We need a small coater for university and company labs that can't give up floor space for a full vacuum system. It's a desktop sputter and thermal evaporation coater. One sample, up to a 3 inch wafer, should get layers from two sputter targets and one evaporation boat without breaking vacuum, and each coat should stop at a set thickness. Users want to watch from all round. They use stock 50.8 mm targets up to 6 mm thick, and boats 10 mm wide and 40 to 70 mm long.

It gets 650 x 650 mm of bench, not counting plugs and cables, under a shelf 1 m up, and it has to open fully there. Two people must be able to lift it, so 60 kg at most. It should pump down to 1e-5 mbar. Opening and shutting is powered, and it must never press on a hand with more than 150 N, even if the software hangs. No source may be live while the chamber is open, again whatever the software does.

Our supply rack and chiller stand beside it. The rack gives 1200 V DC at 0.5 A, or 300 W at 13.56 MHz, both on N connectors, plus a floating 12 V at 100 A. Its backing pump has a KF16 port. The chiller sends 1.5 l/min of deionised water, under 50 µS/cm, at 3 bar and 20 °C. Argon, oxygen and nitrogen for venting come at 1 bar gauge in 6 mm tube, with up to 100 sccm of each process gas. Mains is 230 V. We expect to sell 30 a year at about €45,000 without the rack, so parts and assembly should stay under €20,000.

## Design

**What the vacuum and the sources ask**

Air loads a 300 mm chamber's lid with 0.1013 MPa x π/4 x 300² = 7.2 kN. A cathode takes up to 1200 V x 0.5 A = 600 W, which warms 1.5 l/min of water by about 6 K. The boat's leads carry 100 A. The chamber must open wide, under power, without pressing a hand with more than 150 N.

**Sources below, sample above**

The boat holds melt, so it must face up. The magnetrons could hang from the lid, but then water hoses and 1200 V cables would travel with it at every opening. I put all three sources on a fixed base plate and hang the sample above them. Only the glass, its guard, its carriage and the lid move.

One holder serves all three sources. It spins 74 mm off a central post, and the post swings it from source to source. The holder is 116 mm across, so its rim sweeps a radius of 74 + 58 = 132 mm. A 250 mm tube with a 7 mm wall has only 118 mm inside, so the holder would strike it. A 300 mm tube has 143 mm and leaves 11 mm.

**A tube to look through**

A metal chamber with a window shows the process from one side only. A blown bell jar shows it all round, but it is special glassware. I use a length of drawn borosilicate tube, 300 x 7 x 250 mm, ground flat at both ends and set in two moulded FKM gaskets. The pressure squeezes its wall with 0.101 x 150 / 7 = 2.2 MPa. Sound glass bears that, but a knock or a scratch could make it implode among people watching. So a clear polycarbonate guard rides round it. It stands on the carriage's ring, is notched for the band and its screws, and ends 3 mm under the lid, so that the vacuum can't press on it. It must still be proved by breaking a tube inside. In 3 mm sheet it weighs about π x 31.1 x 25.7 x 0.3 cm³ x 1.2 g/cm³ = 900 g, which adds 9 N to the lift.

The lid is 10 mm of 6061-T6. As a plain disc it sees 1.24 x 0.101 x 146.5² / 10² = 27 MPa. At the central port the hole doubles that, and the 1.5 mm seal groove thins the section, which makes about 75 MPa. The alloy yields near 270.

**A lift that can't press hard**

Two 12 mm rods and a ball screw stand at the left, so the front and right stay open. The carriage rises 283 mm, which puts its underside 95 mm above the stage post.

The chamber's 80 N, guard included, hangs about 175 mm off the rods. On plain bushes 30 mm long, with friction of 0.15, the drag would be 2 x 175 / 30 x 0.15 = 1.75 times the weight, and the chamber would hang up on its way down. Ball bushes roll instead.

The motor gives 0.35 N m. On a 5 mm lead at 90 % that is about 400 N, far too much for a hand. Limiting the motor current would rest on electronics and on a worm gear's changing friction. Instead the screw floats between two springs. When the chamber meets a hand, the screw shifts 2.3 mm and a collar on it trips a switch in the motor's own lead. The worm gear holds the chamber when power fails.

The float also frees the lift from the vacuum. The ring's 4 mm O-ring sits in a groove 3 mm deep, so the ring sinks 1 mm as air presses it down. By then the screw stands 2.3 mm up in its float, so it can follow.

**Magnetrons with no water joint in the vacuum**

Each cathode is a closed copper cup with magnets and water inside, so no seal lies between water and vacuum. The target carries a foil of magnetic stainless, which the magnets pull into a 0.1 mm film of thermal paste. If 480 W of the 600 heat the target, the film costs 480 x 0.0001 / (3 x 0.00203) = 8 K. A clamping ring would add screws to undo at every change of target. The earthed shield round each target screws up or down to suit its thickness.

PTFE and ceramic give 7 mm of creepage to the plate. Each water hose at a cathode is at least 500 mm long and ends on earthed stainless steel. At 50 µS/cm its water column has 8 MΩ and leaks 0.15 mA at 1200 V.

**Shafts through the plate**

The stage and both shutters need rotary feedthroughs. Bought magnetic-fluid ones would weigh on the €20,000 aim. I turn stainless housings with two small bearings and two greased O-rings on an 8 mm shaft. The motors slide off below without opening a seal.

**Pumping and venting**

A backing pump alone won't reach 1e-5 mbar, so a bought 90 l/s turbo pump hangs under the plate behind a mesh hood. At 1e-5 mbar it removes at most 90 x 1e-5 = 9e-4 mbar l/s, less what the hood and port cost. Vent gas passes a 0.8 mm orifice, about 0.2 l/s into 17 l, so pressure rises by about 12 mbar/s.

**Making thirty a year**

- **Case:** 2 mm DC01 sheet, laser cut, bent, welded and powder coated. It needs no tooling.
- **Fascia:** ABS, vacuum formed over one raised tool and trimmed on a router. An injection mould wouldn't pay at this volume. Forming asks for drafted recesses and rounded ridges.
- **Plates and carriage:** milled 6061. The carriage is a ring and a band, and both bush bores in each are sized in one set-up, because each bush passes through both pieces.
- **Shields, posts and shaft housings:** turned 304, polished so that they can be scoured.
- **Guard:** 3 mm polycarbonate sheet, routed flat, formed warm round a drum and cemented along one seam, which faces the lift.
- **Bought:** pump, gauge, flow controllers, valves, motors, ball screw, bearings, touch panel, controller and power supply.

**Putting it together**

Weld and coat the case, then fit its feet, terminals and fascia. Fit out the base plate on the bench with feedthroughs, pump, cathodes, electrodes, shutters and sensors, lower it into the case and screw it from below. Build up the lift, then the foreline and wall fittings. Slide in the chassis with the controls, wire and pipe it, and close the panels. The boat, stage, glass, guard and lid go on last.

**Check against the brief**

- **Bench space:** met. It is about 590 mm wide over the valve and sockets, and under 590 mm deep.
- **Under a 1 m shelf:** met, 874 mm with the chamber fully up.
- **Seen from all round:** met, except that the two rods and the screw stand in front of the glass at the left.
- **Mass, 60 kg:** to be weighed. The estimate is 46 kg, and it could come out a little over 50.
- **3 inch wafers:** met. Clips moved to the outer ring of holes lap the edge by about 8 mm.
- **Targets to 6 mm:** they fit, as the shield rises 3 mm for the thickest. Whether the magnets' field, part of which the foil shorts, still holds a plasma over 6 mm isn't shown, and must be worked out.
- **Boats of 40 to 70 mm:** met, by slotted jaws, though only 30 mm of a 40 mm boat then lies free between them, so its hollow must be shorter than that.
- **Three sources in one vacuum:** met, if the second thickness sensor is lowered by hand before closing. If it is forgotten, the holder can strike the sensor. So before each closing the controller swings the holder past all three sources and back to its home sensor, and leaves the chamber open if the motor has lost steps.
- **Stop at a set thickness:** two crystal sensors are fitted; accuracy to be tested.
- **1e-5 mbar:** to be tested.
- **150 N on a hand:** missed, because one dead switch leaves a hand to the motor. While the switches work it is met by calculation, to be measured. Going down it is 77 N of chamber and screw, 9 N of guard and 41 N of spring where the switch trips, 127 N. The motor must then stop within the 0.7 mm of float that is left. Going up it is about 70 N, or 140 N with glass, guard and lid off. It relies on the switches, so the controller bars the lift if none trips at the end of a stroke. That comes too late for a hand caught on that stroke, which could take the motor's 400 N, more at stall, with the chamber's 80 N on top, so a second switch must sit in series with each. It has still to be worked out where the second pair sits at the collar, how its leads run, and how either switch of a pair alone breaks the current and brakes the motor. The first of a pair to trip can hide a dead partner, so each must be tried alone once a year.
- **No live source when open:** missed, because one vacuum switch stuck shut leaves the rack to a relay that the software holds. While the switch works it is met by the circuit, to be proved. It sits in the foreline, in series with the rack's enable line, outside the software. A second one must join it in series, and each must be tried alone once a year.
- **Rack, water, gas and mains:** the connections are met, with N sockets, two bolted terminals for the boat's current, KF16 and 6 mm connections and a 200 W supply. RF is open: the model has no matching network, so the buyer must say whether the rack has one. If not, one must be added, and either way the coax must suit the current behind it. At 1.5 l/min, 3.1 m of 4 mm hose takes 0.5 of the 3 bar; valve and fittings must be added. Both gases at 100 sccm load the pump with 3.4 mbar l/s, which its maker must confirm.
- **€20,000:** not costed. The shop-made feedthroughs, drawn glass, formed fascia and sheet case serve it.

The weakest spot is the lift's guidance. There is one ball bush on each rod, and with the guard I estimate 380 to 560 N at each end of a bush that is rated 410 N running. Its rating at rest must still be checked against that. Two on each rod would last longer but need a taller carriage. The low one is drawn, with rods and bushes as wearing parts, checked yearly, but this stays open. Unless life and rating at rest suffice, also with a hand under the right rim, farthest from the rods, each rod must get its second bush before release. The case panels' cut edges also need brushing round by hand, and that work isn't costed.

**Single switches**

The model that follows still lacks the second switches, for the lift and for the enable line. They hold up its release, because hands and lives depend on them. The guard's breaking test holds it up too, because eyes do.

design.py (build123d, millimetres) builds the pieces and their assembly, and ends with product, the parts list, where each made piece names the folder of its shop programs. Its other words: bodies: what moves as one, the first standing still; joins: how the copies of a body hold; joints: a tree, each at 0 in the pose drawn; after: joints that move first; holds_by: the pair that keeps a setting, or hand, or load; stops: copies that meet at the end of a range; couples: gears, screws, belts and cables; followers: pushed along until they touch; springs: their two ends; order: each copy with the way it comes from, and how far; show: about six seconds of the product at work; comes_out: pulls right out; yearly: how many are made in a year; spec: the ratings, loads, sizes and flows of such a product; turn: leaves its place by turning; drives: what moves each axis; tools: tool points with their payload; unit: two parts of one bought reducer or screw; harnesses: wires and cables with their ends, holds and runs, cut to length; tolerances: datums, sizes and fits that matter, by piece. Part 1 of 8:

FILE: design.py
"""Desktop sputter and thermal evaporation coater: two magnetrons and a boat under a motor-lifted glass chamber."""

import functools
import math

from build123d import *


def sin(degrees):
    return math.sin(math.radians(degrees))


def cos(degrees):
    return math.cos(math.radians(degrees))


def tan(degrees):
    return math.tan(math.radians(degrees))


def polar(radius, angle, centre=(0, 0)):
    return (centre[0] + radius * cos(angle), centre[1] + radius * sin(angle))


def corners(width, height, centre=(0, 0)):
    return [(centre[0] + i * width / 2, centre[1] + j * height / 2) for i, j in ((-1, -1), (1, -1), (1, 1), (-1, 1))]


def around(centres, points):
    return [(x + u, y + v) for x, y in centres for u, v in points]


# ---------------------------------------------------------------- sizes
# The chamber's axis is x = y = 0. Places on a side wall are (y, z), on the back panel (x, z).

# Standards
CLEAR = {2.5: 2.9, 3: 3.4, 4: 4.5, 5: 5.5, 6: 6.6, 8: 9, 10: 11}
PITCH = {2.5: 0.45, 3: 0.5, 4: 0.7, 5: 0.8, 6: 1, 8: 1.25, 10: 1.5}
G18, G18_PITCH, G18_CORE = 9.73, 0.907, 8.8  # G1/8
G38, G38_PITCH, G38_CORE = 16.66, 1.337, 15.25  # G3/8
SMA, SMA_PITCH, SMA_PLUG_L = 6.35, 0.706, 11  # 1/4-36
KF = {16: (30, 17.2, 20), 25: (40, 26.2, 28)}  # ISO-KF: flange, recess, tube
KF_RIM, KF_RECESS, KF_TAPER, KF_WEB = 3, 2.5, 15, 3.9
KF_CLAMP = {16: (16, 22, 11), 25: (19, 27.5, 12)}  # two-piece clamps: width, screws from the axis, lug
PRESS = 0.01  # a bearing's seat is so much under its ring
GROOVE_DEPTH, GROOVE_WIDTH = 0.75, 1.35  # O-ring grooves, in cords
RELIEF = {0.75: 1.3, G18_PITCH: 1.5, 1: 2, G38_PITCH: 2, 1.5: 2.5}  # width of a thread's relief, by its pitch
BONDED_SEAL, SEAL_PILOT = (23.8, 17.28, 2.03), (17.1, 1.5)  # for G3/8, and the shoulder that centres it
CLINCH = {3: (4.2, 6.3, 1.5), 4: (5.4, 7.9, 2)}  # self-clinching nuts: hole, body, height
VENT_HOLE = 0.8  # of a vented screw
ARRIS = 0.4  # the chamfer on machined edges that a hand meets

# Case
CASE_W, CASE_BACK, CASE_FLOOR, CASE_TOP, BROW_Y = 510, 225, 28, 290, -255
SLOPE, SLOPE_L, CHIN, CASE_R = 24, 200, 30, 18  # the front leans back, the chin under it forward
SHEET, BEND_R = 2, 2
SHEET_EDGE_R = 0.5  # the panels are too large to tumble: their cut edges are brushed round by hand before coating; drawn square
NOSE = (BROW_Y - SLOPE_L * sin(SLOPE), CASE_TOP - SLOPE_L * cos(SLOPE))
CHIN_Y = NOSE[0] + (NOSE[1] - CASE_FLOOR) * tan(CHIN)
INNER_W, INNER_BACK, UNDER_TOP = CASE_W - 2 * SHEET, CASE_BACK - SHEET, CASE_TOP - SHEET
BACK_FLANGE = 24
BACK_SCREWS = [(x, z) for x in (-240, 240) for z in (55, 160, 265)]
HATCH_BACK, HATCH_TOP, HATCH_BOTTOM, HATCH_NOSE, HATCH_R = 62, 266, 62, (-268, 134), 5
HATCH_GAP, HATCH_LAP, HATCH_SCREW_IN = 0.6, 14, 7
FEET = [(x, y) for x in (-241, 241) for y in (-260, 192)]
FOOT_D, FOOT_PAD, FOOT_RIM, FOOT_CONE, FOOT_STUD = 50, 3.5, 4.5, 15, 40
FAN_AT, FAN_SIZE, FAN_T, FAN_PITCH = (138, 220), 80, 25, 71.5
PUMP_FAN, PUMP_FAN_GAP = (60, 15, 50), 10  # size, thickness, screws
PUMP_FAN_SCREWS = corners(PUMP_FAN[2], PUMP_FAN[2])
GRILLE, GRILLE_SLOT, GRILLE_WEB = [(37.5, 3, 90), (30, 3, 30), (22.5, 4, 90)], 3.5, 3.5  # radius, arcs, first web
WATER_OUT, WATER_IN = (190, 191), (185, 153)
GAS_PORTS = [(157, 152), (116, 152), (83, 152)]  # argon, reactive gas, vent
BULKHEAD, BULKHEAD_NUT, BULKHEAD_WASHER = 14, 6, (20, 14.3, 0.8)  # M14 x 1
UNION_ENDS = (-21, 11)  # of a push-in bulkhead union, from the face under its nut
TERMINALS, TERMINAL_D, TERMINAL_H, TERMINAL_SPIGOT, TERMINAL_BORE = [(206, 150), (206, 192)], 37, 16, 20, 10.2
TERMINAL_FLATS, TERMINAL_KNURL = 17, (10.4, 12)
SPARE_PORT, SPARE_PORT_D = (155, 200), 28
EARTH_STUD, BOND_STUD = (-168, 73), (-199, 162)
PANEL_EARTH, SHELL_EARTH = (-110, 215), (-177, 145)
EARTH_TAB, EARTH_TAB_OFF, EARTH_TAB_H = (6.3, 0.8), 8, 11  # flat tab to DIN 46244
RF_SOCKET, N_THREAD, N_PITCH = (150, 262), 15.88, 1.058  # N jack, 5/8-24
N_FRONT, N_BACK, N_BORE, N_FLOOR, N_PLUG_AXIS, N_PLUG_REACH = 19, 16, 8.1, 9.8, 35, 26
N_BEAD = (6.5, 2, 2)  # bore of the shell's bead, neck of the contact, and their width
DC_SOCKET = (195, 222)  # in the right wall too
MAINS_INLET, RACK_SOCKET = (170, 165), (112, 140)
INLET_CUT, INLET_PITCH, DSUB_CUT, DSUB_PITCH = (28, 48), 40, (41.9, 11.3), 47  # the D-sub 25 has a back of 41.3 x 10.7
SOCKET_FLANGE, C14_UP, FUSE_UP, ROCKER_UP, ROCKER, ROCKER_TILT = 2, -13, 1.5, 15, (16, 11, 2), 10
SOCKET_SCREWS = [(x + side * pitch / 2, z) for (x, z), pitch in ((MAINS_INLET, INLET_PITCH), (RACK_SOCKET, DSUB_PITCH)) for side in (-1, 1)]
VENT_AT, VENT_SLOT, VENT_PITCH, VENT_COUNT = (0, -256), (50, 4), (58, 10), (7, 4)  # in the floor

# Fascia: x across, y up the slope from the brow, z out of the case's front
FASCIA_W, FASCIA_WALL, FASCIA_RISE, FASCIA_R = 460, 2.5, 11, 13
FASCIA_BACK, FASCIA_DOWN = 44, 48  # how far it wraps over the top and down the chin
BROW_NOTCHES = [(-260, -205), (54, 152)]
BAND_TOP, CHIN_RISE, RIB_DOWN, FLANK_RUN, RAMP = 11, 9, 17, 12, 50
PANEL_AT, PANEL, PANEL_CUT, PANEL_SEAT = (-75.5, -105), (191, 144), (180, 133), -3.3
PANEL_CLAMPS = corners(120, PANEL_CUT[1] - 1)
SCREEN, SCREEN_UP, PANEL_LAMP = (154, 93), 6, (-73, -62)
DISH, DISH_RUN, PANEL_POCKET, POCKET_DRAFT, PANEL_CUT_R = (240, 194), 19, (195, 148), 10, 3.5
USB_AT, USB_POCKET, USB_SEAT, USB_D, USB_SCREWS = (93, -138), (36, 41), PANEL_SEAT, 24, [(-9.5, 12), (9.5, -12)]
POCKETS = [(PANEL_POCKET, PANEL_AT, PANEL_SEAT, 5), (USB_POCKET, USB_AT, USB_SEAT, 7)]  # size, middle, floor, corner
POCKET_WALL = 2.7  # the sheet thins less on their floors
WINDOW_ROOM = 12  # the steel behind a pocket is cut this much larger
BATTENS, BATTEN_L, BATTEN_W, BATTEN_PITCH = [(-197.5, -100, 0), (46.5, -100, 0), (168, -100, -12)], 156, 12, 140
BATTEN_PILOT = 2.3
FASCIA_SCREWS = [polar(side * BATTEN_PITCH / 2, 90 + turn, (x, y)) for x, y, turn in BATTENS for side in (-1, 1)]

# Base plate and chamber
PLATE_D, PLATE_RIM, PLATE_T, SPIGOT_D = 320, 12, 20, 296
PLATE_TOP = CASE_TOP + PLATE_RIM
PLATE_UNDER = PLATE_TOP - PLATE_T
PLATE_SCREWS, PLATE_EARTH = [polar(154.5, 30 + 60 * k) for k in range(6)], (-88, 108)
LAND_LINE = (281, 0.8)  # the fine groove that bounds the sealing land, sized as for an O-ring
RING_D, RING_BORE, RING_T = 314, 284, 12
RING_SEAL, RING_GROOVE = (280, 4), (289, 4)  # stretched 3 % onto the groove's inner wall, so that it rises with the ring
BAND_D, BAND_H, BAND_HALF = 325, 18, 70.5
BAND_BORE = 309  # takes the gasket as stretched on a tube picked to 300 +1/-2; on a wider one the gasket would foul the guard
BAND_SCREWS = [polar(158.5, 180 + side * (19 + 12.25 * k)) for side in (-1, 1) for k in range(5)]
GLASS_D, GLASS_WALL, GLASS_H, GLASS_ARRIS = 300, 7, 250, 0.3
GASKET_D, GASKET_BORE, GASKET_FOOT, GASKET_H = 305, 284, 5, 15
GASKET_BEAD = (2, 0.8)  # radius, and height over the sealing face
GASKET_STRETCH = 1.5
GLASS_GUARD = (314, 308, 257)  # outside, bore, height: clear of the gasket as stretched, and 3 short of the lid, so that the vacuum can't press on it
RING_TOP = PLATE_TOP + RING_T
LID_Z = RING_TOP + GLASS_H + 2 * GASKET_FOOT
LID_D, LID_T, LID_STEP = 320, 10, (152, 1.5)
LID_PORTS, LID_PLUG_D, LID_PLUG_H, LID_PLUG_LIP = [(0, 0), polar(115, 128)], 31.5, 7, (34, 1)
LID_HOLES = [(107, 92), (107, 100), (107, 42), (107, 50)]
STEM, STEM_SEAL = 16, (20, 2)  # M16 x 1.5 on lid plugs and sensor flanges

# Lift
LIFT_X, ROD_Y, ROD_D, ROD_L, ROD_Z = -192, 35, 12, 380, 262
EAR_W, EAR_T, EAR_END, EAR_SCREW = 30, 6, -212, 13.5
EAR_ROOT = PLATE_D / 2 + 6  # the ears' chamfer ends at this radius, where its cutter still clears the plate's rim
EAR_SCREWS = corners(2 * EAR_SCREW, 2 * ROD_Y, (LIFT_X, 0))
ARM_W, ARM_END, SLIT, PINCH_X, PINCH_SEAT, PINCH_DEPTH = 96, -212, 1.5, -207, 4, 21.2
PINCH_BORE, PINCH_MOUTH = 8, 8.6  # a pinch screw's counterbore, and its broken edge
FORK_GAP, SEAM = 42, 0.5
PINCH_THROUGH = (ARM_W - FORK_GAP) / 2
BUSH_D, BUSH_L, ROD_SEAT = 21, 30, ROD_D + 0.02
BUSHES = [(LIFT_X, -ROD_Y), (LIFT_X, ROD_Y)]
BUSH_POSITION = 0.02  # the zone in which the axis of a bush's bore lies
ROD_SPIGOT, HEAD_ROD_SEAT = 10, 10.02
SCREW_D, LEAD, SCREW_L = 16, 5, 339
NUT_D, NUT_L, NUT_FLANGE, NUT_FLATS, NUT_FLANGE_T, NUT_SEAT = 28, 42, 48, 40, 10, 7
NUT_SCREWS = [polar(19, 45 + 90 * k, (LIFT_X, 0)) for k in range(4)]
HEAD_BLOCK, HEAD_Z, HEAD_PINCH, HEAD_COUNTERBORE = (40, 112, 18), 624, 48.5, (12.5, 6.5)
HEAD_BEARING, HEAD_SEAT, HEAD_RELIEF, HEAD_BORE = (10, 26, 8), 14, (22, 1.5), 14
LIFT_TRAVEL = HEAD_Z - (PLATE_TOP + NUT_SEAT + NUT_L - NUT_FLANGE_T)
LIFT_BASE, BASE_LIP, FOOT_BEARING, SCREW_SINK = (66, 104, 30), 8, (12, 28, 8), 3  # the screw can sink so far with its bearings
LIFT_BASE_Z = UNDER_TOP - LIFT_BASE[2]
FOOT_SLEEVE_D, FOOT_SLEEVE_Z = 32, LIFT_BASE_Z + SCREW_SINK
FOOT_SLEEVE_BORE, FOOT_SLEEVE_FLANGE, FOOT_SLEEVE_FIT = 24, (43, 3), 0.06
LOAD_SPRING, LOAD_SPRING_BORE, LOAD_SPRING_FREE, LOAD_SPRING_L = (39, 2.8), 40, 39.5, LIFT_BASE[2] - BASE_LIP - FOOT_SLEEVE_FLANGE[1]
JOURNAL_L, JOURNAL_FIT, DRIVE_END_L, TANG = 43, 0.03, 18, (8.5, 5, 11.5)  # the tang's diameter, flats and length
HEAD_BEARING_Z = HEAD_Z + HEAD_SEAT - HEAD_BEARING[2]
SCREW_FLOAT = HEAD_BEARING_Z - UNDER_TOP - SCREW_L  # the screw can rise so far in its bearings
TRIP_DISC, TRIP_HUB, TRIP_FLATS, TRIP_H, TRIP_GAP = (36, 2.5), 20, 17, 6, 1.5
TRIP_Z = UNDER_TOP - JOURNAL_L - TRIP_H
FLOAT_SPRING, FLOAT_SPRING_FREE, FLOAT_SPRING_L = (16.6, 1.6), 20, FOOT_SLEEVE_Z - TRIP_Z - TRIP_H
PINCH_SWITCH, PINCH_SWITCH_X, PINCH_HOLES, PINCH_HOLE_UP, PLUNGER = (5.3, 18.5, 10), -19, (-6.5, 6.5), 5, (2, 2.2)
PINCH_SWITCHES = [(TRIP_Z + TRIP_DISC[1] + TRIP_GAP + PLUNGER[1], 1), (TRIP_Z - TRIP_GAP - PLUNGER[1], -1)]  # level, and over or under the disc
SWITCH_BLOCK = (12, 32, 33)
SWITCH_BLOCK_SCREWS = [(PINCH_SWITCH_X - SWITCH_BLOCK[0] / 2, y) for y in (-12, 12)]
LIFT_COUPLING, LIFT_COUPLING_BORE, LIFT_COUPLING_SCREW, TANG_SLOT = (20, 23), (8, 10.5), 5, TANG[1] + 0.2
LIFT_MOTOR_Z, LIFT_COUPLING_Z, BRACKET_T = 207, 212, 3
LIFT_MOTOR_SCREWS = corners(30, 48, (0, 11))
BRACKET_SCREWS = (-20, 20)
CLOSED_SENSOR = (-166, 12)

# Magnetron cathodes
SOURCE_R, CATHODE_ANGLES = 80, (145, 65)
CATHODES = [polar(SOURCE_R, angle) for angle in CATHODE_ANGLES]
SHIELD_D, SHIELD_H, SHIELD_WALL, SHIELD_MOUTH, ANODE_H = 70, 34, 2, 49, 12
ANODE_SEAT, ANODE_SEAT_H, ANODE_SHOULDER, LOCK_RING_H = 63, 5, 7, 3
TARGET_D, TARGET_T, KEEPER_T = 50.8, 3.18, 0.3  # the keeper is the thinnest stock sheet
PASTE_T, SEAT_RIM, TWEEZER_NOTCH = 0.1, 1.5, (6, 23.5, 0.6)  # the notch's width, inner end, and depth under the seat
CATHODE_D, CATHODE_BORE, CATHODE_HOLE, CATHODE_FACE, TARGET_SEAT = 54, 46, 58, 2, 26.8
CATHODE_FLANGE, CATHODE_FLANGE_T, INSULATOR_T, CATHODE_PCD = 82, 8, 7, 73
CATHODE_Z = PLATE_UNDER - INSULATOR_T - CATHODE_FLANGE_T
CATHODE_L = PLATE_TOP + TARGET_SEAT - CATHODE_Z
CATHODE_SCREWS = [polar(CATHODE_PCD / 2, 45 + 90 * k) for k in range(4)]
COVER_D, COVER_WALL, COVER_FLOOR, COVER_DROP, COVER_GAP, COVER_OPENING = 90, 1.5, 4, 25, 0.5, 44
STUD_AF, STUD_THREAD_L, STUD_SEAT, STUD_HOLE, STUD_LAP, HOSE_HOLE = 8, 28, 7, 6, 6, 12
CATHODE_CONTACT, CONTACT_D = (0, 35), 4
CATHODE_SEAL, PLUG_SEAL, PLUG_SEAL_Z = (60, 2), (42, 2), 24
PLUG_THREAD, PLUG_THREAD_L, PLUG_HEAD, PLUG_FLATS, WATER_BORE = 50, 12, 6, 50, 5
MAGNET_H, MAGNET_GAP, RING_MAGNET, CENTRE_MAGNET, YOKE_T, WATER_R = 10, 0.4, (45, 34), 15, 5, 12.5
PLUG_L, WATER_PORTS = CATHODE_L - CATHODE_FACE - MAGNET_GAP - MAGNET_H - YOKE_T, [(-WATER_R, 0), (WATER_R, 0)]
SHIELD_THREAD, SHIELD_THREAD_L = SHIELD_D - 2 * SHIELD_WALL, 10
UNION_BRACKET, UNION_BRACKET_Z = (-20, 8, 116, 199), 192  # left, right, front, back, and its lower edge
UNION_BRACKET_SCREWS, UNIONS = [(0, 123), (0, 139)], [(185, 255), (160, 255)]  # the unions before and between the cathodes
UNION_TIES = {"cathode 1 hose": (138, 203, 0), "cathode 2 hose": (138, 221, 0)}  # y, z, and the way of the hose

# Evaporator
BOAT_AT, BOAT_ANGLE, ELECTRODE_SPAN = (74, -5), 17, 100
ELECTRODES = [polar(side * ELECTRODE_SPAN / 2, BOAT_ANGLE, BOAT_AT) for side in (-1, 1)]
COLLAR_D, COLLAR_H, JAW_Z, JAW, JAW_TAIL, JAW_SCREW = 20, 6, 25, (39, 14, 5), 7, 23
ELECTRODE_THREAD = 10  # M10 x 1
ELECTRODE_NUT = (ELECTRODE_THREAD, 14, 4)
JAW_SPRING = (11, 5.3, 1.2)  # the conical washer, pressed flat
JAW_SLOT, JAW_WASHER = (-3, 10.5), (10, 5.3, 1)  # the washer leads the current past the slot
BOAT_L, BOAT_W, BOAT_T = 48, 10, 0.1  # 100 A heat this section to 1800 C
BOAT_CLAMP_L, CLAMP_HEEL, CLAMP_LIP, JAW_REBATE = 16, 3, (1.9, 1.5), (25, 2)
BAFFLE, BAFFLE_BASE, BAFFLE_SCREW = (74, 33, 1), (74, 36, 12), 28
ELECTRODE_D, ELECTRODE_L, ELECTRODE_FLATS, ELECTRODE_HOLE, SLEEVE_T = 22, 33, 16, 13, 4
ELECTRODE_SEAL, ELECTRODE_RIM, ELECTRODE_PORT, ELECTRODE_TURNS = (15, 2), 4, 12, (52, 94)
ELECTRODE_FLANGE, KEY_PIN, KEY_PINS, KEY_PIN_HOLE, KEY_PIN_IN = 32, (3, 10), [(-13, 0), (13, 0)], 3.1, 2.5
LUG_W, LUG_T, LUG_BARREL, LUG_REACH = 17, 2.5, (12, 17), 36  # tubular lug for 35 mm2
ELECTRODE_Z, ELECTRODE_STEM = PLATE_UNDER - SLEEVE_T, SLEEVE_T + PLATE_T + JAW_Z - JAW_WASHER[2]

# Rotary feedthroughs of the stage and the shutters
POST_D, HOUSING_D, HOUSING_H, NECK_D, NECK_H = 8, 36, 8, 20, 40
POST_FIT = 0.04  # posts and rods are ground to slide in reamed holes
POST_R = (POST_D - POST_FIT) / 2
HOUSING_THREAD, HOUSING_STEM, HOUSING_SEAL, SHAFT_SEAL = 24, 38, (27, 2), (8, 1.5)
SHAFT_SEALS = (10, 16)  # from the stem's end
HOUSING_BORE, SEAL_LAND, SHAFT_FLAT = 13, (6 - HOUSING_STEM, 2), (9, 0.5)
HOUSING_NUT, HOUSING_SPIGOT, HOUSING_FLATS = (HOUSING_THREAD, 27, 5), (21.95, 13), (19, 6, 8.2)  # the flats: across, width, from the end
MOUNT_FLANGE, STOP_PIN, STOP_PIN_R = 5, (3, 8), 8.4
STOP_PINS = [(-165, 45), (-45, 90), (-45, 115)]  # of the stage and each shutter, from its home sensor
HOME_TURNS = (60, 0, 0)  # each shaft is so far from home; the stage's lies at the end away from the boat, and is always sought that way
MOUNT_D, MOUNT_L, STEPPER, STEPPER_L, STEPPER_PITCH, STEPPER_PILOT = 32, 49, 42.3, 40, 31, 22
COUPLING_D, COUPLING_L, COUPLING_SCREWS, FLAG_R, FLAG_GAP = 16, 23, (5, 17), 10, 0.6
STEPPER_Z, STEM_Z = PLATE_UNDER - HOUSING_NUT[2] - MOUNT_L, PLATE_TOP - HOUSING_STEM
COUPLING_Z, SHAFT_Z = STEM_Z - COUPLING_L, STEPPER_Z + 25
FLAG_UP, KEY_UP = (COUPLING_Z - STEPPER_Z + z for z in COUPLING_SCREWS)  # in the motor mount
STOP_HOLE, STOP_HOLES = STOP_PIN[0] - 0.02, sorted({angle for pins in STOP_PINS for angle in pins})
STOP_LEAD = round(math.degrees(math.atan2(STOP_PIN[0] / 2, STOP_PIN_R) + math.asin(2 / math.hypot(STOP_PIN_R, STOP_PIN[0] / 2))), 1)  # the M4 flag meets a pin so much sooner
STAGE_RANGE, *SHUTTER_RANGES = [[home + back + STOP_LEAD, home + ahead - STOP_LEAD] for (back, ahead), home in zip(STOP_PINS, HOME_TURNS)]
SHUTTER_R, SHUTTER_OFF, SHUTTER_TOP = 112, 33.5, 396
SHUTTERS = [polar(SHUTTER_R, CATHODE_ANGLES[0] + SHUTTER_OFF), polar(SHUTTER_R, CATHODE_ANGLES[1] - SHUTTER_OFF)]
SHUTTER_ANGLES, SHUTTER_Z = (-18, 167), (356, 337)  # the first stands open, the second shut
BLADE_REACH, BLADE_D, BLADE_T, HUB, HUB_BACK = 63, 66, 0.8, (24, 20, 9), 9
BLADE_SCREWS = [(10, -6.5), (10, 6.5)]
DRIVE_TURNS, SOCKET_TURNS = (20, 127, 240), (90, 0, 0)  # the way each home sensor points, and from there its motor's socket

# Sample stage
STAGE_TOP, STAGE_ANGLE, STAGE_Z, STAGE_REACH, STAGE_DROP = 490, 82, 476, 73, 16.7
CROSS_BLOCK, CROSS_OFFSET, CROSS_ROD_L, STAGE_ROD_L = (20, 30, 18), 12, 105, 120
CLAMP_W, CLAMP_T, CLAMP_FROM, CLAMP_TO, CLAMP_SOCKET = 22, 12, -30, 14, 16
LEAD_D, LEAD_CLIP, LEAD_CLIP_AT, ROD_SCREW_X = 5, (6, 0.4), (-13, -7), -23
SPIN_MOTOR_D, SPIN_MOTOR_L, SPIN_SHAFT, SPIN_HUB_D, SPIN_HUB_L, SPIN_SPIGOT = 16, 33, 3, 12, 12, 8
HOLDER_D, HOLDER_T, HOLDER_Z, HOLDER_NOTCHES = 116, 3, 436, 8
HOLDER_RINGS = [(20, 35), (33, 85), (52, 62)]  # radius, and the first of four holes
HOLDER_HOLES = [polar(radius, start + 90 * k) for radius, start in HOLDER_RINGS for k in range(4)]
CLIPS = [(0, 0, 180), (0, 2, 180), (1, 0, 0), (1, 2, 0), (2, 1, 0)]  # ring, hole, and turn away from the middle
CLIP, CLIP_LEGS = (8, 6, 0.3), [(7, 200), (9.4, 163), (3, 210)]  # foot, width, strip; length and way of each leg
SPIN_AT = polar(STAGE_REACH, STAGE_ANGLE, polar(CROSS_OFFSET, STAGE_ANGLE - 90))
LEAD_PORT, LEAD_OVER = (-3, -32), 8
LEAD_CORE, LEAD_UNDER = 7, 4

# Thickness sensors
SENSOR_PORTS, SENSOR_FLANGE_D, SENSOR_FLANGE_H = [(-30, 104), (85, -64)], 43, 12
POST_OFF, POST_ANGLES, POST_FOOT, POST_FOOT_SCREW = 15, (178, -28), (15, 26, 8), 8.5
SENSOR_POSTS = [polar(POST_OFF, angle, port) for port, angle in zip(SENSOR_PORTS, POST_ANGLES)]
SENSOR_ANGLES, SENSOR_TILTS, SENSOR_Z = (-7, 29), (-25, 35), (410, 408)
SENSOR_SIDES, SENSOR_ROD_FROM = (-1, 1), (-38, -86)  # the rod lies before or behind its post
SENSOR_POST_L = 105
POST_BUTT_D, POST_BUTT_L = 8.5, 40  # the shoulder keeps the cross block off the lead's plug
SENSOR_DROP = SENSOR_Z[1] - CROSS_BLOCK[2] / 2 - PLATE_TOP - SENSOR_FLANGE_H - POST_BUTT_L
SENSOR_AT_BOAT = {"sensor.slide": -36, "sensor.turn": -8}  # set so, the second lets the holder pass to all three sources, and looks down on the boat at 44 degrees
PADDLE_W, PADDLE_BLOCK, PADDLE_T, PADDLE_REACH, PADDLE_SCREW = 26, 14, 6, 21, 8
QUARTZ_D, QUARTZ_L, QUARTZ_BORE, QUARTZ_JACK, QUARTZ_CAP_D, QUARTZ_CAP_H = 24, 19, 9, 6, 27, 6
CRYSTAL_D, CRYSTAL_T, CRYSTAL_RIM, CRYSTAL_WINDOW, CAP_SKIRT = 14, 0.3, 0.2, 8, 4
SENSOR_STEM, SMA_PASSAGE, QUARTZ_ROOF, SPRING_BORE, SPRING_SEAT = 30, 6.5, 2, 5, QUARTZ_JACK + 0.6
CONTACT_CUP, CONTACT_CUP_L, QUARTZ_RECESS = (12, 11, 1.5), 7.5, (14, 2)
CUP_BARB, INSERT_GROOVE, INSERT_NOSE = (5.6, 4.5, 5.6), (5.8, 0.8, 2.5), (7, 2)  # diameter, from, to; diameter, lip, width; diameter, length
CONTACT_CUP_Z = CRYSTAL_T - (CRYSTAL_T - CRYSTAL_RIM) * (CONTACT_CUP[1] / CRYSTAL_D) ** 2 - QUARTZ_L - 1
SPRING_D, SPRING_WIRE, SPRING_L, SPRING_FREE = 4.6, 0.3, -SPRING_SEAT - CONTACT_CUP_Z - CONTACT_CUP_L, 9
FEEDTHROUGH_L = 51
INSERT_SCREW, SPOT_FACE, CAP_DISH = 12, 0.3, 19

# Vacuum and gas
PUMP_AT, PUMP_BORE, GUARD_D, GUARD_H, GUARD_TURN = (-67, -56), 66, 76, 33, -30
GUARD_WINDOW, CUP_WINDOW = (62, 5, 27, 3), (26, 16, 33, 2.5)  # width, sill, top, corner
GUARD_LIP = (78, 1)
GUARD_BORE, GUARD_SEAT, GUARD_SEAT_H, HOOD_ROOF = 71, 74, 4, 3
MESH_PITCH, MESH_WIRE, MESH_T = 2, 0.6, 0.4  # drawn coarser than it is woven
ISO_K_D, ISO_K_T, ISO_K_RECESS = 95, 12, 70  # ISO-K 63
CLAW_ANGLES, CLAW_OFF = (65, 155, 245, 335), 7.5
TURBO_L, TURBO_D, TURBO_PORT, TURBO_PORT_DOWN = 160, 97, 76, 109
TURBO_Z = PLATE_UNDER - KF_WEB
GAUGE_AT, CUP_D, CUP_H = (2, -108), 40, 38
GAUGE_L, GAUGE_STUB_L, GAUGE_BORE, CUP_BORE, GAUGE_NUT_H, GAUGE_NUT_AF = 106, 42, 18, 37, 10, 32
GAS_INLET, VENT_INLET, VENT_CAP_D, NOZZLE_AF, NOZZLE_BORE = (55, -114), (32, -80), 26, 15, 2
VENT_BORE, VENT_ROOF, VENT_ORIFICE, VENT_JETS, VENT_JETS_Z, GAS_STEM = 4, -1, 0.8, 2.5, 2.2, 8
VALVE_AT, SERVICE_PORT = (91, 91), (155, 91)
NIPPLE_AF, NIPPLE_T, VALVE_L, VALVE_STEM, VALVE_LUG, ADAPTER_L, ADAPTER_AF, ADAPTER_NECK, SERVICE_L = 30, 5, 36.5, 18, 3, 15, 22, 7, 11
VALVE_BALL, PORT_STEM, PORT_BORE, PORT_THREAD_L = 14, 11, 11, 12
VALVE_OFF, ADAPTER_OFF = NIPPLE_T + BONDED_SEAL[2], BONDED_SEAL[2] + ADAPTER_L
MANIFOLD, MANIFOLD_END, PORT_SEAL = (46, 127, 36), 45, (21, 1.5)
MANIFOLD_REBATE = (3, 26)  # clears the hatch frame
PORT_BOSS, PORT_PROUD, SERVICE_KEY = 27, 0.5, 10
PORT_FACE, MANIFOLD_PORTS = -SHEET - PORT_PROUD, (0, SERVICE_PORT[0] - VALVE_AT[0])
PORT_X = -CASE_W / 2 - PORT_PROUD
MANIFOLD_SCREWS, WELD_BOSS = [(18, 12.5), (46, -12.5)], (6, 12, 8)  # diameter, length, depth of its thread
VACUUM_SWITCH, SWITCH_THREAD_L = (24, 30), 8
HOSE_X = -INNER_W / 2 + 32
HOSE_START = (PUMP_AT[0] - TURBO_PORT - KF_WEB, PUMP_AT[1], TURBO_Z - TURBO_PORT_DOWN)
HOSE_END = (HOSE_X, VALVE_AT[0] - MANIFOLD_END - ADAPTER_OFF - KF_WEB, VALVE_AT[1])
HOSE_BEND, HOSE_CUFF, HOSE_RIB, HOSE_PITCH, HOSE_WALL = (HOSE_START[2] - HOSE_END[2]) / 2, 12, (26, 2.5), 5, 0.5

# Controls
CHASSIS, CHASSIS_AT, CHASSIS_Z = (430, 425), (10, -17.5), CASE_FLOOR + 10
CHASSIS_SCREWS = [(x, y) for x in (-195, 215) for y in (-220, -75, 185)]
DECK = CHASSIS_Z + SHEET
SUPPLY, SUPPLY_AT, SUPPLY_LIFT = (215, 115, 30), (95, -150), 6
SUPPLY_SCREWS, SUPPLY_STRIP = corners(150, 50), 16
SUPPLY_TERMINALS = [(SUPPLY[0] / 2 - 8, 9.5 * (4 - k)) for k in range(9)]  # line, neutral, earth, three minus, three plus
BOARD, BOARD_AT, BOARD_LIFT = (140, 100, 1.6), (-105, -165), 8
BOARD_SCREWS, BOARD_HOLE, BOARD_R = [(x, y) for x in (-65, 0, 65) for y in (-45, 45)], 3.2, 3
RAIL_X, RAIL_Y, RAIL_L, RAIL_H, RAIL_SCREWS, END_STOP = 150, 55, 278, 7.5, (-128, 0, 128), (5, 48, 28, 34, 20)
FLOW_CONTROLLERS, FLOW_SCREWS = [(-93, 178), (-93, 92)], [(-34.5, -9), (34.5, 9)]
SOLENOIDS, SOLENOID_SCREWS = [(42, 135), (-105, 55)], [(-8, -8), (8, 8)]  # process gas, vent
GAS_STATIONS, GAS_INLET_REACH = [(-42, 1), (-10, -1)], 16  # argon, reactive gas: along their block, and the side of the inlet
WATER_VALVE_L, WATER_VALVE_COIL, BULKHEAD_END, INLET_STUB = 48, 21, 9, 7
TRAY, TRAY_WINDOW, TRAY_ARM, TRAY_Z = (-158, 88, 0, 156), (-136, 28, 70, 114), (48, -206), 150  # left, right, front, back
TRAY_LEGS = [(TRAY[0], 23, 180, 46), (TRAY_ARM[0], -58, 180, 30), (56, TRAY[3], 90, 48)]  # x, y, the way out, width
LEG_REACH, LEG_FOOT, LEG_PITCH = 10, 18, 16
DRIP_PAN, PAN_LAND, PAN_RIM, PAN_DEPTH, PAN_DRAIN = (152, 88, 10), 10, 2, 4, (230, 0)
PAN_Z, PAN_SCREWS = TRAY_Z - SHEET - DRIP_PAN[2], [(TRAY[1] + PAN_LAND / 2, y) for y in (-34, 34)]
DRIP_SLOT = (68, -78), (26, 3)  # keeps drips off the tray's arm
TRAY_SCREWS = [polar(side * LEG_PITCH / 2, turn + 90, polar(LEG_REACH + 12, turn, (x, y))) for x, y, turn, _ in TRAY_LEGS for side in (-1, 1)]
FLOW_SWITCH = (-95, 135)
FLOW_CONTROLLER_L, SOLENOID_L, FLOW_SWITCH_L, PORT_HEIGHT = 124, 64, 80, 12.7  # over their tube ends
CONTROLLER, MODULE = (110, 100, 70, 70, 55), (45, 100, 70, 70, 55)  # width, height, depth, nose, shoulder
RELAY, RAIL_TERMINAL, WIRE_PITCH, TERMINAL_PITCH, LINK_OFF = (6.2, 90, 76, 60, 50), (5.2, 47.7, 42, 33, 31.5), 5, 5.7, 8
NETWORK_SOCKET, SERIAL_SOCKET, SERIAL_HEADER = (-40, 15), (-40, -15), (13, 7.5)  # the controller's Ethernet and RS-485 ports
PANEL_DEPTH, PANEL_SOCKETS = 34, [(x, -45) for x in (-20, 20, 60)]  # supply, network, USB
RJ45, USB_A, USB_DEPTH, INLET_DEPTH, DSUB_DEPTH = (12, 7), (12.5, 5.1), 24, 40, 14
TURBO_DRIVE, TURBO_DRIVE_Y, TURBO_SOCKETS = (72, 50, 64), -62.5, [(-24, 146), (-22, 112)]  # supply, control
TURBO_FAN_SOCKET = (8, -50)
TIE_SLOT, TIE_SPAN = (6, 3), 8
CHASSIS_TIES = {  # x, y, and the way of the bundle
    "motors": (-110, -70, 90), "motors left": (-152, -22, 160), "valves": (-70, -25, 40), "gas valve": (5, 55, 55),
    "crystals": (-195, -185, 90), "sensors": (-190, -115, 90), "sensors left": (-188, -25, 90),
    "supply right": (175, -218, 0), "supply middle": (95, -218, 0), "supply left": (15, -218, 0),
    **{f"outer {k}": (213, y, 90) for k, y in enumerate((-50, 30, 100, 160), 1)},
    "inner back": (93, 175, 90), "inner middle": (88, 95, 90), "inner": (88, 15, 90), "inner front": (55, -85, 0),
    "gap": (-24, -125, 90), "front": (-60, -223, 0), "vent": (-16, -6, 120), "gauge": (5, -34, 65),
}
TRAY_TIES = {
    **{f"motors {k}": (x, 11, 0) for k, x in enumerate((-120, -45, 10), 1)},
    **{f"sensors {k}": (x, 35, 0) for k, x in enumerate((-120, -55, 5), 1)}, "sensors 4": (72, 5, 110),
    "water in": (-147, 104, 90), "water left": (-116, 55, 160), "cathode to electrode": (44, 36, 85), "electrodes": (66, -22, 13),
    "water right": (56, 72, 140), "water back": (0, 124, 160), "gas back": (74, 84, 90), "gas middle": (78, -44, 85), "gas front": (59, -90, 45),
    "flow 1": (40, 138, 165), "flow 2": (56, 105, 0), "flow switch": (-30, 148, 0), "gauge cable": (62, 48, 20),
    "pump cable": (62, -128, 45), "network front": (58, -195, 55), "network": (78, -150, 75),
}
LEG_TIES = {"motors leg": (0, 12, 105), "sensors leg": (0, -12, 112), "vent leg": (1, 0, 125), "flow switch leg": (2, 12, 110)}  # leg, across it, z
TIE_MOUNTS = [("Floor-1", 240, 66, 0), ("Floor-1", 240, -50, 0), ("Floor-1", 150, 209, 90), ("Right wall-1", 118, 100, 0),  # what it sticks on, place, turn
              ("Shell-1", 228, 40, 0), ("Shell-1", 163, -52, 105), ("Shell-1", 200, 60, -15), ("Shell-1", 80, 186, 90), ("Shell-1", 140, 150, -85),
              ("Floor-1", -150, 209, 90), ("Floor-1", -20, 209, 90), ("Floor-1", -185, 209, 90), ("Shell-1", 105, 167, 90), ("Shell-1", 150, 100, 90),
              ("Shell-1", 110, 211, 90), ("Shell-1", -5, 211, 90), ("Shell-1", -118, 196, 90)]
TIE_MOUNT_H = 4.5
MAINS_EARTH, LOCK_WASHER, EARTH_WASHER, RING_TONGUE, M3_NUT, M4_NUT = (240, 160), (8, 4.3, 0.5), (11, 6.4, 0.7), 1, (3, 5.5, 2.4), (4, 7, 3.2)
UNIT_SCREWS = around([SUPPLY_AT], SUPPLY_SCREWS) + around(FLOW_CONTROLLERS, FLOW_SCREWS) + around(SOLENOIDS, SOLENOID_SCREWS)
KEY_HOLE = 9
CHASSIS_THREADS = [(RAIL_X, RAIL_Y + y) for y in RAIL_SCREWS] + TRAY_SCREWS


# ---------------------------------------------------------------- modelling helpers
UP, DOWN, RIGHT, LEFT, BACK, FRONT = (0, 0, 1), (0, 0, -1), (1, 0, 0), (-1, 0, 0), (0, 1, 0), (0, -1, 0)
STANDING = (Align.CENTER, Align.CENTER, Align.MIN)


def outline(points, plane=Plane.XY):
    """A polygon on a plane; a third number rounds that corner."""
    plain = [p[:2] for p in points]
    clockwise = sum(a[0] * b[1] - a[1] * b[0] for a, b in zip(plain, plain[1:] + plain[:1])) < 0
    with BuildSketch(plane) as sketch:
        Polygon(*(plain[::-1] if clockwise else plain), align=None)
        for u, v, radius in (p for p in points if len(p) == 3 and p[2]):
            fillet(sketch.vertices().sort_by_distance((u, v, 0))[0], radius)
    return sketch.sketch


def rounded(points, radius):
    return [(*p, radius) for p in points]


def turned(*profile, mode=Mode.ADD):
    """Revolves a profile of (diameter, z) about z."""
    revolve(outline([(d / 2, *rest) for d, *rest in profile], Plane.XZ), Axis.Z, mode=mode)


def rod(d, length, at=(0, 0, 0), along=UP, mode=Mode.ADD):
    with Locations(Plane(at, z_dir=along)):
        Cylinder(d / 2, length, align=STANDING, mode=mode)


def drill(d, depth, at=(0, 0, 0), along=UP):
    rod(d, depth, at, along, Mode.SUBTRACT)


def holes(d, points, z0, z1):
    with Locations(*[(x, y, z0) for x, y in points]):
        Cylinder(d / 2, z1 - z0, align=STANDING, mode=Mode.SUBTRACT)


def countersink(d, depth):
    """For ISO 10642 screws, at the current locations."""
    CounterSinkHole(CLEAR[d] / 2, 1.12 * d, depth, counter_sink_angle=90)


def block(width, depth, z0, z1, at=(0, 0), radius=0, mode=Mode.ADD):
    extrude(outline(rounded(corners(width, depth, at), radius), Plane.XY.offset(z0)), z1 - z0, mode=mode)


def double_d(d, flats):
    with BuildSketch() as sketch:
        Circle(d / 2)
        Rectangle(flats, 2 * d, mode=Mode.INTERSECT)
    return sketch.sketch


def hexagon(flats, z0, z1, mode=Mode.ADD):
    extrude(outline([polar(flats / 2 / cos(30), 60 * k) for k in range(6)], Plane.XY.offset(z0)), z1 - z0, mode=mode)


def face_groove(seal, z, way, points=((0, 0),), plane=Plane.XY):
    """Grooves for an O-ring (bore, cord) in the face at z, sunk up (1) or down (-1)."""
    bore, cord = seal
    with BuildSketch(plane.offset(z)) as rings, Locations(*points):
        Circle(bore / 2 + GROOVE_WIDTH * cord)
        Circle(bore / 2, mode=Mode.SUBTRACT)
    extrude(rings.sketch, way * GROOVE_DEPTH * cord, mode=Mode.SUBTRACT)


def stud(d, pitch, end, shoulder):
    """The profile of an outside thread, from its chamfered end to the relief at its shoulder."""
    way, root = math.copysign(1, shoulder - end), round(d - 1.4 * pitch, 1)
    neck = shoulder - way * RELIEF[pitch]
    return [(root, end), (d, end + way * (d - root) / 2), (d, neck), (root, neck), (root, shoulder)]


def threaded_bore(d, pitch, mouth, end):
    """The profile of an inside thread, from its mouth to the far side of the relief behind its end."""
    far = end + math.copysign(RELIEF[pitch], end - mouth)
    return [(d, mouth), (d, end), (d + 0.3, end), (d + 0.3, far)]


def kf_profile(size, bore, z=0, way=1):
    """A KF flange from its bore round to its tube, with the face at z and the tube up (1) or down (-1)."""
    flange, recess, tube = KF[size]
    back = KF_RIM + (flange - tube) / 2 * tan(KF_TAPER)
    steps = [(bore, KF_RECESS), (recess, KF_RECESS), (recess, 0), (flange, 0), (flange, KF_RIM), (tube, back)]
    return [(d, z + way * h) for d, h in steps]


def tube(outer, bore, length):
    with BuildPart() as part:
        rod(outer, length)
        if bore:
            drill(bore, length)
    return part.part


# ---------------------------------------------------------------- case
def front_line(inset):
    """Brow, nose and foot of the case's side outline as (y, z), so far inside the skin."""
    brow = (BROW_Y + inset * tan((90 - SLOPE) / 2), CASE_TOP - inset, CASE_R - inset)
    nose = (*polar(inset / cos((SLOPE + CHIN) / 2), (CHIN - SLOPE) / 2, NOSE), CASE_R - inset)
    return [brow, nose, polar(inset, CHIN, (CHIN_Y, CASE_FLOOR))]


def hatch_line(inset):
    """The hatch's five corners as (y, z), so far inside its edge; its front follows the case's."""
    y, z = polar(inset / cos((SLOPE + CHIN) / 2), (CHIN - SLOPE) / 2, HATCH_NOSE)
    back, top, bottom = HATCH_BACK - inset, HATCH_TOP - inset, HATCH_BOTTOM + inset
    return [(back, top), (y + (top - z) * tan(SLOPE), top), (y, z), (y + (z - bottom) * tan(CHIN), bottom), (back, bottom)]


ON_SLOPE = Location((0, BROW_Y, CASE_TOP), (90 - SLOPE, 0, 0))
HATCH_SCREWS = hatch_line(HATCH_SCREW_IN)

def make_shell():
    """Top, sloping front and chin in one sheet."""
    with BuildPart() as shell:
        section = [(INNER_BACK, CASE_TOP), *front_line(0), *front_line(SHEET)[::-1], (INNER_BACK, UNDER_TOP)]
        extrude(outline(section, Plane.YZ), CASE_W / 2, both=True)
        top_holes = [(SPIGOT_D + 1, [(0, 0)]), (CLEAR[4], [*PLATE_SCREWS, BOND_STUD]), (CLEAR[6], [EARTH_STUD]),
                     (FOOT_SLEEVE_D + 1, [(LIFT_X, 0)]), (ROD_D + 1, [(LIFT_X, -ROD_Y), (LIFT_X, ROD_Y)]), (CLEAR[5], EAR_SCREWS),
                     (CLEAR[8], [CLOSED_SENSOR]), (SPARE_PORT_D, [SPARE_PORT])]
        for d, points in top_holes:
            holes(d, points, UNDER_TOP, CASE_TOP)
        for place in TERMINALS:
            extrude(Pos(*place, UNDER_TOP) * double_d(TERMINAL_SPIGOT + 0.5, TERMINAL_FLATS + 0.3), SHEET, mode=Mode.SUBTRACT)
        for (width, height), centre in ((PANEL_POCKET, PANEL_AT), (USB_POCKET, USB_AT)):
            window = rounded(corners(width + WINDOW_ROOM, height + WINDOW_ROOM, centre), 8)
            extrude(outline(window, Plane(ON_SLOPE)), 2 * SHEET, both=True, mode=Mode.SUBTRACT)
        with Locations(ON_SLOPE):
            holes(CLEAR[3], FASCIA_SCREWS, -SHEET - 1, 1)
    return shell.part


def side_wall():
    """The left wall before its ports are cut: outer face on x = 0, rear flange folded inward."""
    brow, nose, foot = front_line(SHEET)
    toe = (foot[0] + (foot[1] - CASE_FLOOR) * tan(CHIN), CASE_FLOOR)
    fold = [(0, NOSE[0]), (0, INNER_BACK, BEND_R + SHEET), (BACK_FLANGE, INNER_BACK), (BACK_FLANGE, INNER_BACK - SHEET),
            (SHEET, INNER_BACK - SHEET, BEND_R), (SHEET, NOSE[0])]
    with BuildPart() as wall:
        extrude(outline(fold), CASE_TOP)
        extrude(outline([(CASE_BACK, UNDER_TOP), brow, nose, toe, (CASE_BACK, CASE_FLOOR)], Plane.YZ), BACK_FLANGE, mode=Mode.INTERSECT)
        extrude(outline(rounded(hatch_line(-HATCH_GAP), HATCH_R + HATCH_GAP), Plane.YZ), SHEET, mode=Mode.SUBTRACT)
        for x, z in BACK_SCREWS[:3]:  # for clinch nuts
            drill(CLINCH[4][0], SHEET, (x + CASE_W / 2, INNER_BACK, z), FRONT)
    return wall.part


def make_left_wall():
    with BuildPart() as wall:
        add(side_wall())
        with BuildSketch(Plane.YZ):
            for radius, count, start in GRILLE:
                gap = math.degrees((GRILLE_WEB + GRILLE_SLOT) / radius)
                for k in range(count):
                    with BuildLine(mode=Mode.PRIVATE) as arc:
                        CenterArc(FAN_AT, radius, start + k * 360 / count + gap / 2, 360 / count - gap)
                    SlotArc(arc.edge(), GRILLE_SLOT)
            with Locations(WATER_OUT, WATER_IN, *GAS_PORTS):
                Circle(BULKHEAD / 2 + 0.25)
            with Locations(VALVE_AT, SERVICE_PORT):
                Circle(PORT_BOSS / 2 + 0.3)
        extrude(amount=SHEET, mode=Mode.SUBTRACT)
        with Locations(*[Plane((0, y, z), z_dir=LEFT) for y, z in corners(FAN_PITCH, FAN_PITCH, FAN_AT)]):
            countersink(3, SHEET)
    return wall.part


def make_right_wall():
    """Its hatch is the left one's twin"""
    with BuildPart() as wall:
        add(side_wall())
        mirror(about=Plane.YZ, mode=Mode.REPLACE)
        for place in (RF_SOCKET, DC_SOCKET):
            drill(16.2, SHEET, (0, *place), LEFT)
    return wall.part


def make_right_hatch():
    with BuildPart() as hatch:
        extrude(outline(rounded(hatch_line(0), HATCH_R)), -SHEET)
        with Locations(*HATCH_SCREWS):
            countersink(3, SHEET)
    return hatch.part


def make_left_hatch():
    with BuildPart() as hatch:
        add(make_right_hatch())
        mirror(about=Plane.YZ, mode=Mode.REPLACE)
    return hatch.part


def make_hatch_frame():
    """Spot welded behind the opening, so that the hatch lies flush"""
    with BuildPart() as frame:
        extrude(outline(rounded(hatch_line(-8), HATCH_R)), SHEET)
        extrude(outline(rounded(hatch_line(HATCH_LAP), HATCH_R)), SHEET, mode=Mode.SUBTRACT)
        holes(CLINCH[3][0], HATCH_SCREWS, 0, SHEET)
    return frame.part


def make_floor():
    """The cooling air leaves by slots under the nose, so that it crosses the pump, the board and the supply on its way from the fan"""
    front = CHIN_Y + SHEET / cos(CHIN)
    with BuildPart() as floor:
        block(INNER_W, INNER_BACK - BEND_R - SHEET - front, 0, SHEET, (0, (INNER_BACK - BEND_R - SHEET + front) / 2))
        block(CASE_W - 2 * BACK_FLANGE - 1, 10, 0, SHEET, (0, INNER_BACK - 5))  # tongue between the walls' flanges
        holes(CLEAR[8], FEET, 0, SHEET)
        holes(7.1, CHASSIS_SCREWS, 0, SHEET)  # for clinch standoffs
        holes(KEY_HOLE, UNIT_SCREWS, 0, SHEET)  # a unit is unscrewed with the chassis left in
        holes(KEY_HOLE, [PAN_DRAIN], 0, SHEET)
        with BuildSketch(), Locations(VENT_AT), GridLocations(*VENT_PITCH, *VENT_COUNT):
            SlotOverall(*VENT_SLOT)
        extrude(amount=SHEET, mode=Mode.SUBTRACT)
    return floor.part


def make_back_panel():
    """Carries the mains inlet and the rack's control socket; all its leads unplug, and reach with the panel stood on the bench 100 behind the case"""
    with BuildPart() as panel:
        block(CASE_W, CASE_TOP - CASE_FLOOR, 0, SHEET, (0, (CASE_TOP + CASE_FLOOR) / 2), 1)
        holes(CLEAR[4], BACK_SCREWS, 0, SHEET)
        block(*INLET_CUT, 0, SHEET, MAINS_INLET, 1, Mode.SUBTRACT)
        block(*DSUB_CUT, 0, SHEET, RACK_SOCKET, 1, Mode.SUBTRACT)
        holes(CLEAR[3], SOCKET_SCREWS[:2], 0, SHEET)
        with BuildSketch(), Locations(RACK_SOCKET):
            SlotCenterToCenter(DSUB_PITCH, CLEAR[3])
        extrude(amount=SHEET, mode=Mode.SUBTRACT)
    return panel.part


def make_foot():
    with BuildPart() as foot:
        turned((0, 0), (FOOT_D - 1, 0), (FOOT_D, 0.5), (FOOT_D, FOOT_RIM), (16, FOOT_CONE), (8, FOOT_CONE),
               (8, FOOT_STUD - 1), (6, FOOT_STUD), (0, FOOT_STUD))
    return foot.part


def make_foot_pad():
    return tube(FOOT_D - 3, 0, FOOT_PAD)


def make_terminal_insulator():
    """Carries a 100 A terminal through the case's top; the flats of its spigot keep it from turning."""
    with BuildPart() as insulator:
        turned((0, 0), (TERMINAL_D, 0), (TERMINAL_D, TERMINAL_H, 1.5), (0, TERMINAL_H))
        extrude(double_d(TERMINAL_SPIGOT, TERMINAL_FLATS), 0.2 - SHEET)
        holes(TERMINAL_BORE, [(0, 0)], -SHEET, TERMINAL_H)
    return insulator.part


def make_terminal_washer():
    return tube(30, TERMINAL_BORE, 5)


def make_terminal_bolt():
    """Its knurled neck is pressed into the insulator."""
    knurl, neck = TERMINAL_KNURL
    with BuildPart() as bolt:
        hexagon(17, 0, 6)
        turned((0, 0), (20, 0), (20, 5.1), (17, 6), (0, 6), mode=Mode.INTERSECT)
        turned((0, 0), (knurl, 0), (knurl, -neck), (10, -neck - 1), (10, -43), (8, -44), (0, -44))
        drill(6, 14, (0, 0, 6), DOWN)  # M6 for the rack's cable lug
    return bolt.part


# ---------------------------------------------------------------- fascia
def on_top(back, out):
    """A point so far behind the brow and above the case's top, as the fascia's (y, z)."""
    return (back * sin(SLOPE) + out * cos(SLOPE), out * sin(SLOPE) - back * cos(SLOPE))


def on_chin(down, out):
    """A point so far under the nose and outside the chin, as the fascia's (y, z)."""
    fold = SLOPE + CHIN
    return (-SLOPE_L - down * cos(fold) - out * sin(fold), out * cos(fold) - down * sin(fold))


def brow_point(top, face):
    return ((top - face * sin(SLOPE)) / cos(SLOPE), face)


def nose_point(face, chin):
    return (-SLOPE_L - (chin - face * cos(SLOPE + CHIN)) / sin(SLOPE + CHIN), face)


FASCIA_TOP, FASCIA_BOTTOM = on_top(FASCIA_BACK, 0)[0], on_chin(FASCIA_DOWN, 0)[0]
FASCIA_TRIM = [(-FASCIA_W / 2, FASCIA_TOP), (-FASCIA_W / 2, FASCIA_BOTTOM, 11), (FASCIA_W / 2, FASCIA_BOTTOM, 11), (FASCIA_W / 2, FASCIA_TOP)]


def scoop(rim, run, under, blend=False):
    """The room of a recess whose flank rolls off the rim and falls to the fascia's ground; blend: it runs out into the ground too."""
    depth, edge, sections = FASCIA_RISE - FASCIA_WALL, outline(rim).face().outer_wire(), []
    for u, beyond in ((-0.1, 0.2), (0.1, 0), (0.3, 0), (0.5, 0), (0.7, 0), (0.9, 0), (1.1, -0.2)):
        fall, slope = (0.3 * u + 0.7 * u * u * (3 - 2 * u), 0.3 + 4.2 * u * (1 - u)) if blend else (0.2 * u + 0.8 * u * u, 0.2 + 1.6 * u)
        lean = math.atan(depth / run * slope)
        level = FASCIA_RISE - depth * fall - under * math.cos(lean)
        sections.append(edge.offset_2d(under * math.sin(lean) - run * u).moved(Location((0, 0, level + beyond))))
    return Solid.make_loft(sections).fuse(Solid.extrude(Face(sections[-1]), (0, 0, -40)), Solid.extrude(Face(sections[0]), (0, 0, 5)))


def side_ramp(brow_x, nose_x, chin_x, way, under):
    """What lies beyond a flank that runs down the slope and on under the nose, to the right (1) or left (-1)."""
    fold = SLOPE + CHIN
    legs = [((brow_x, 0, FASCIA_RISE), Vector(UP)), ((chin_x, *on_chin(FASCIA_DOWN, CHIN_RISE)), Vector(0, -sin(fold), cos(fold)))]
    nose, rooms = Vector(nose_x, *nose_point(FASCIA_RISE, CHIN_RISE)), []
    edge = polar(under / cos((RAMP - 8) / 2), 270 - (RAMP + 8) / 2)
    start, foot = polar(10, 172, edge), polar(30, -RAMP, edge)
    for end, out in legs:
        side = (Vector(end) - nose).cross(out).normalized()
        side *= math.copysign(1, side.X * way)
        section = outline([start, (*edge, 6 - under), foot, (120, foot[1]), (120, 20), (start[0], 20)], Plane(nose, side, side.cross(out)))
        rooms.append(extrude(section, 260, both=True, mode=Mode.PRIVATE))
    return rooms
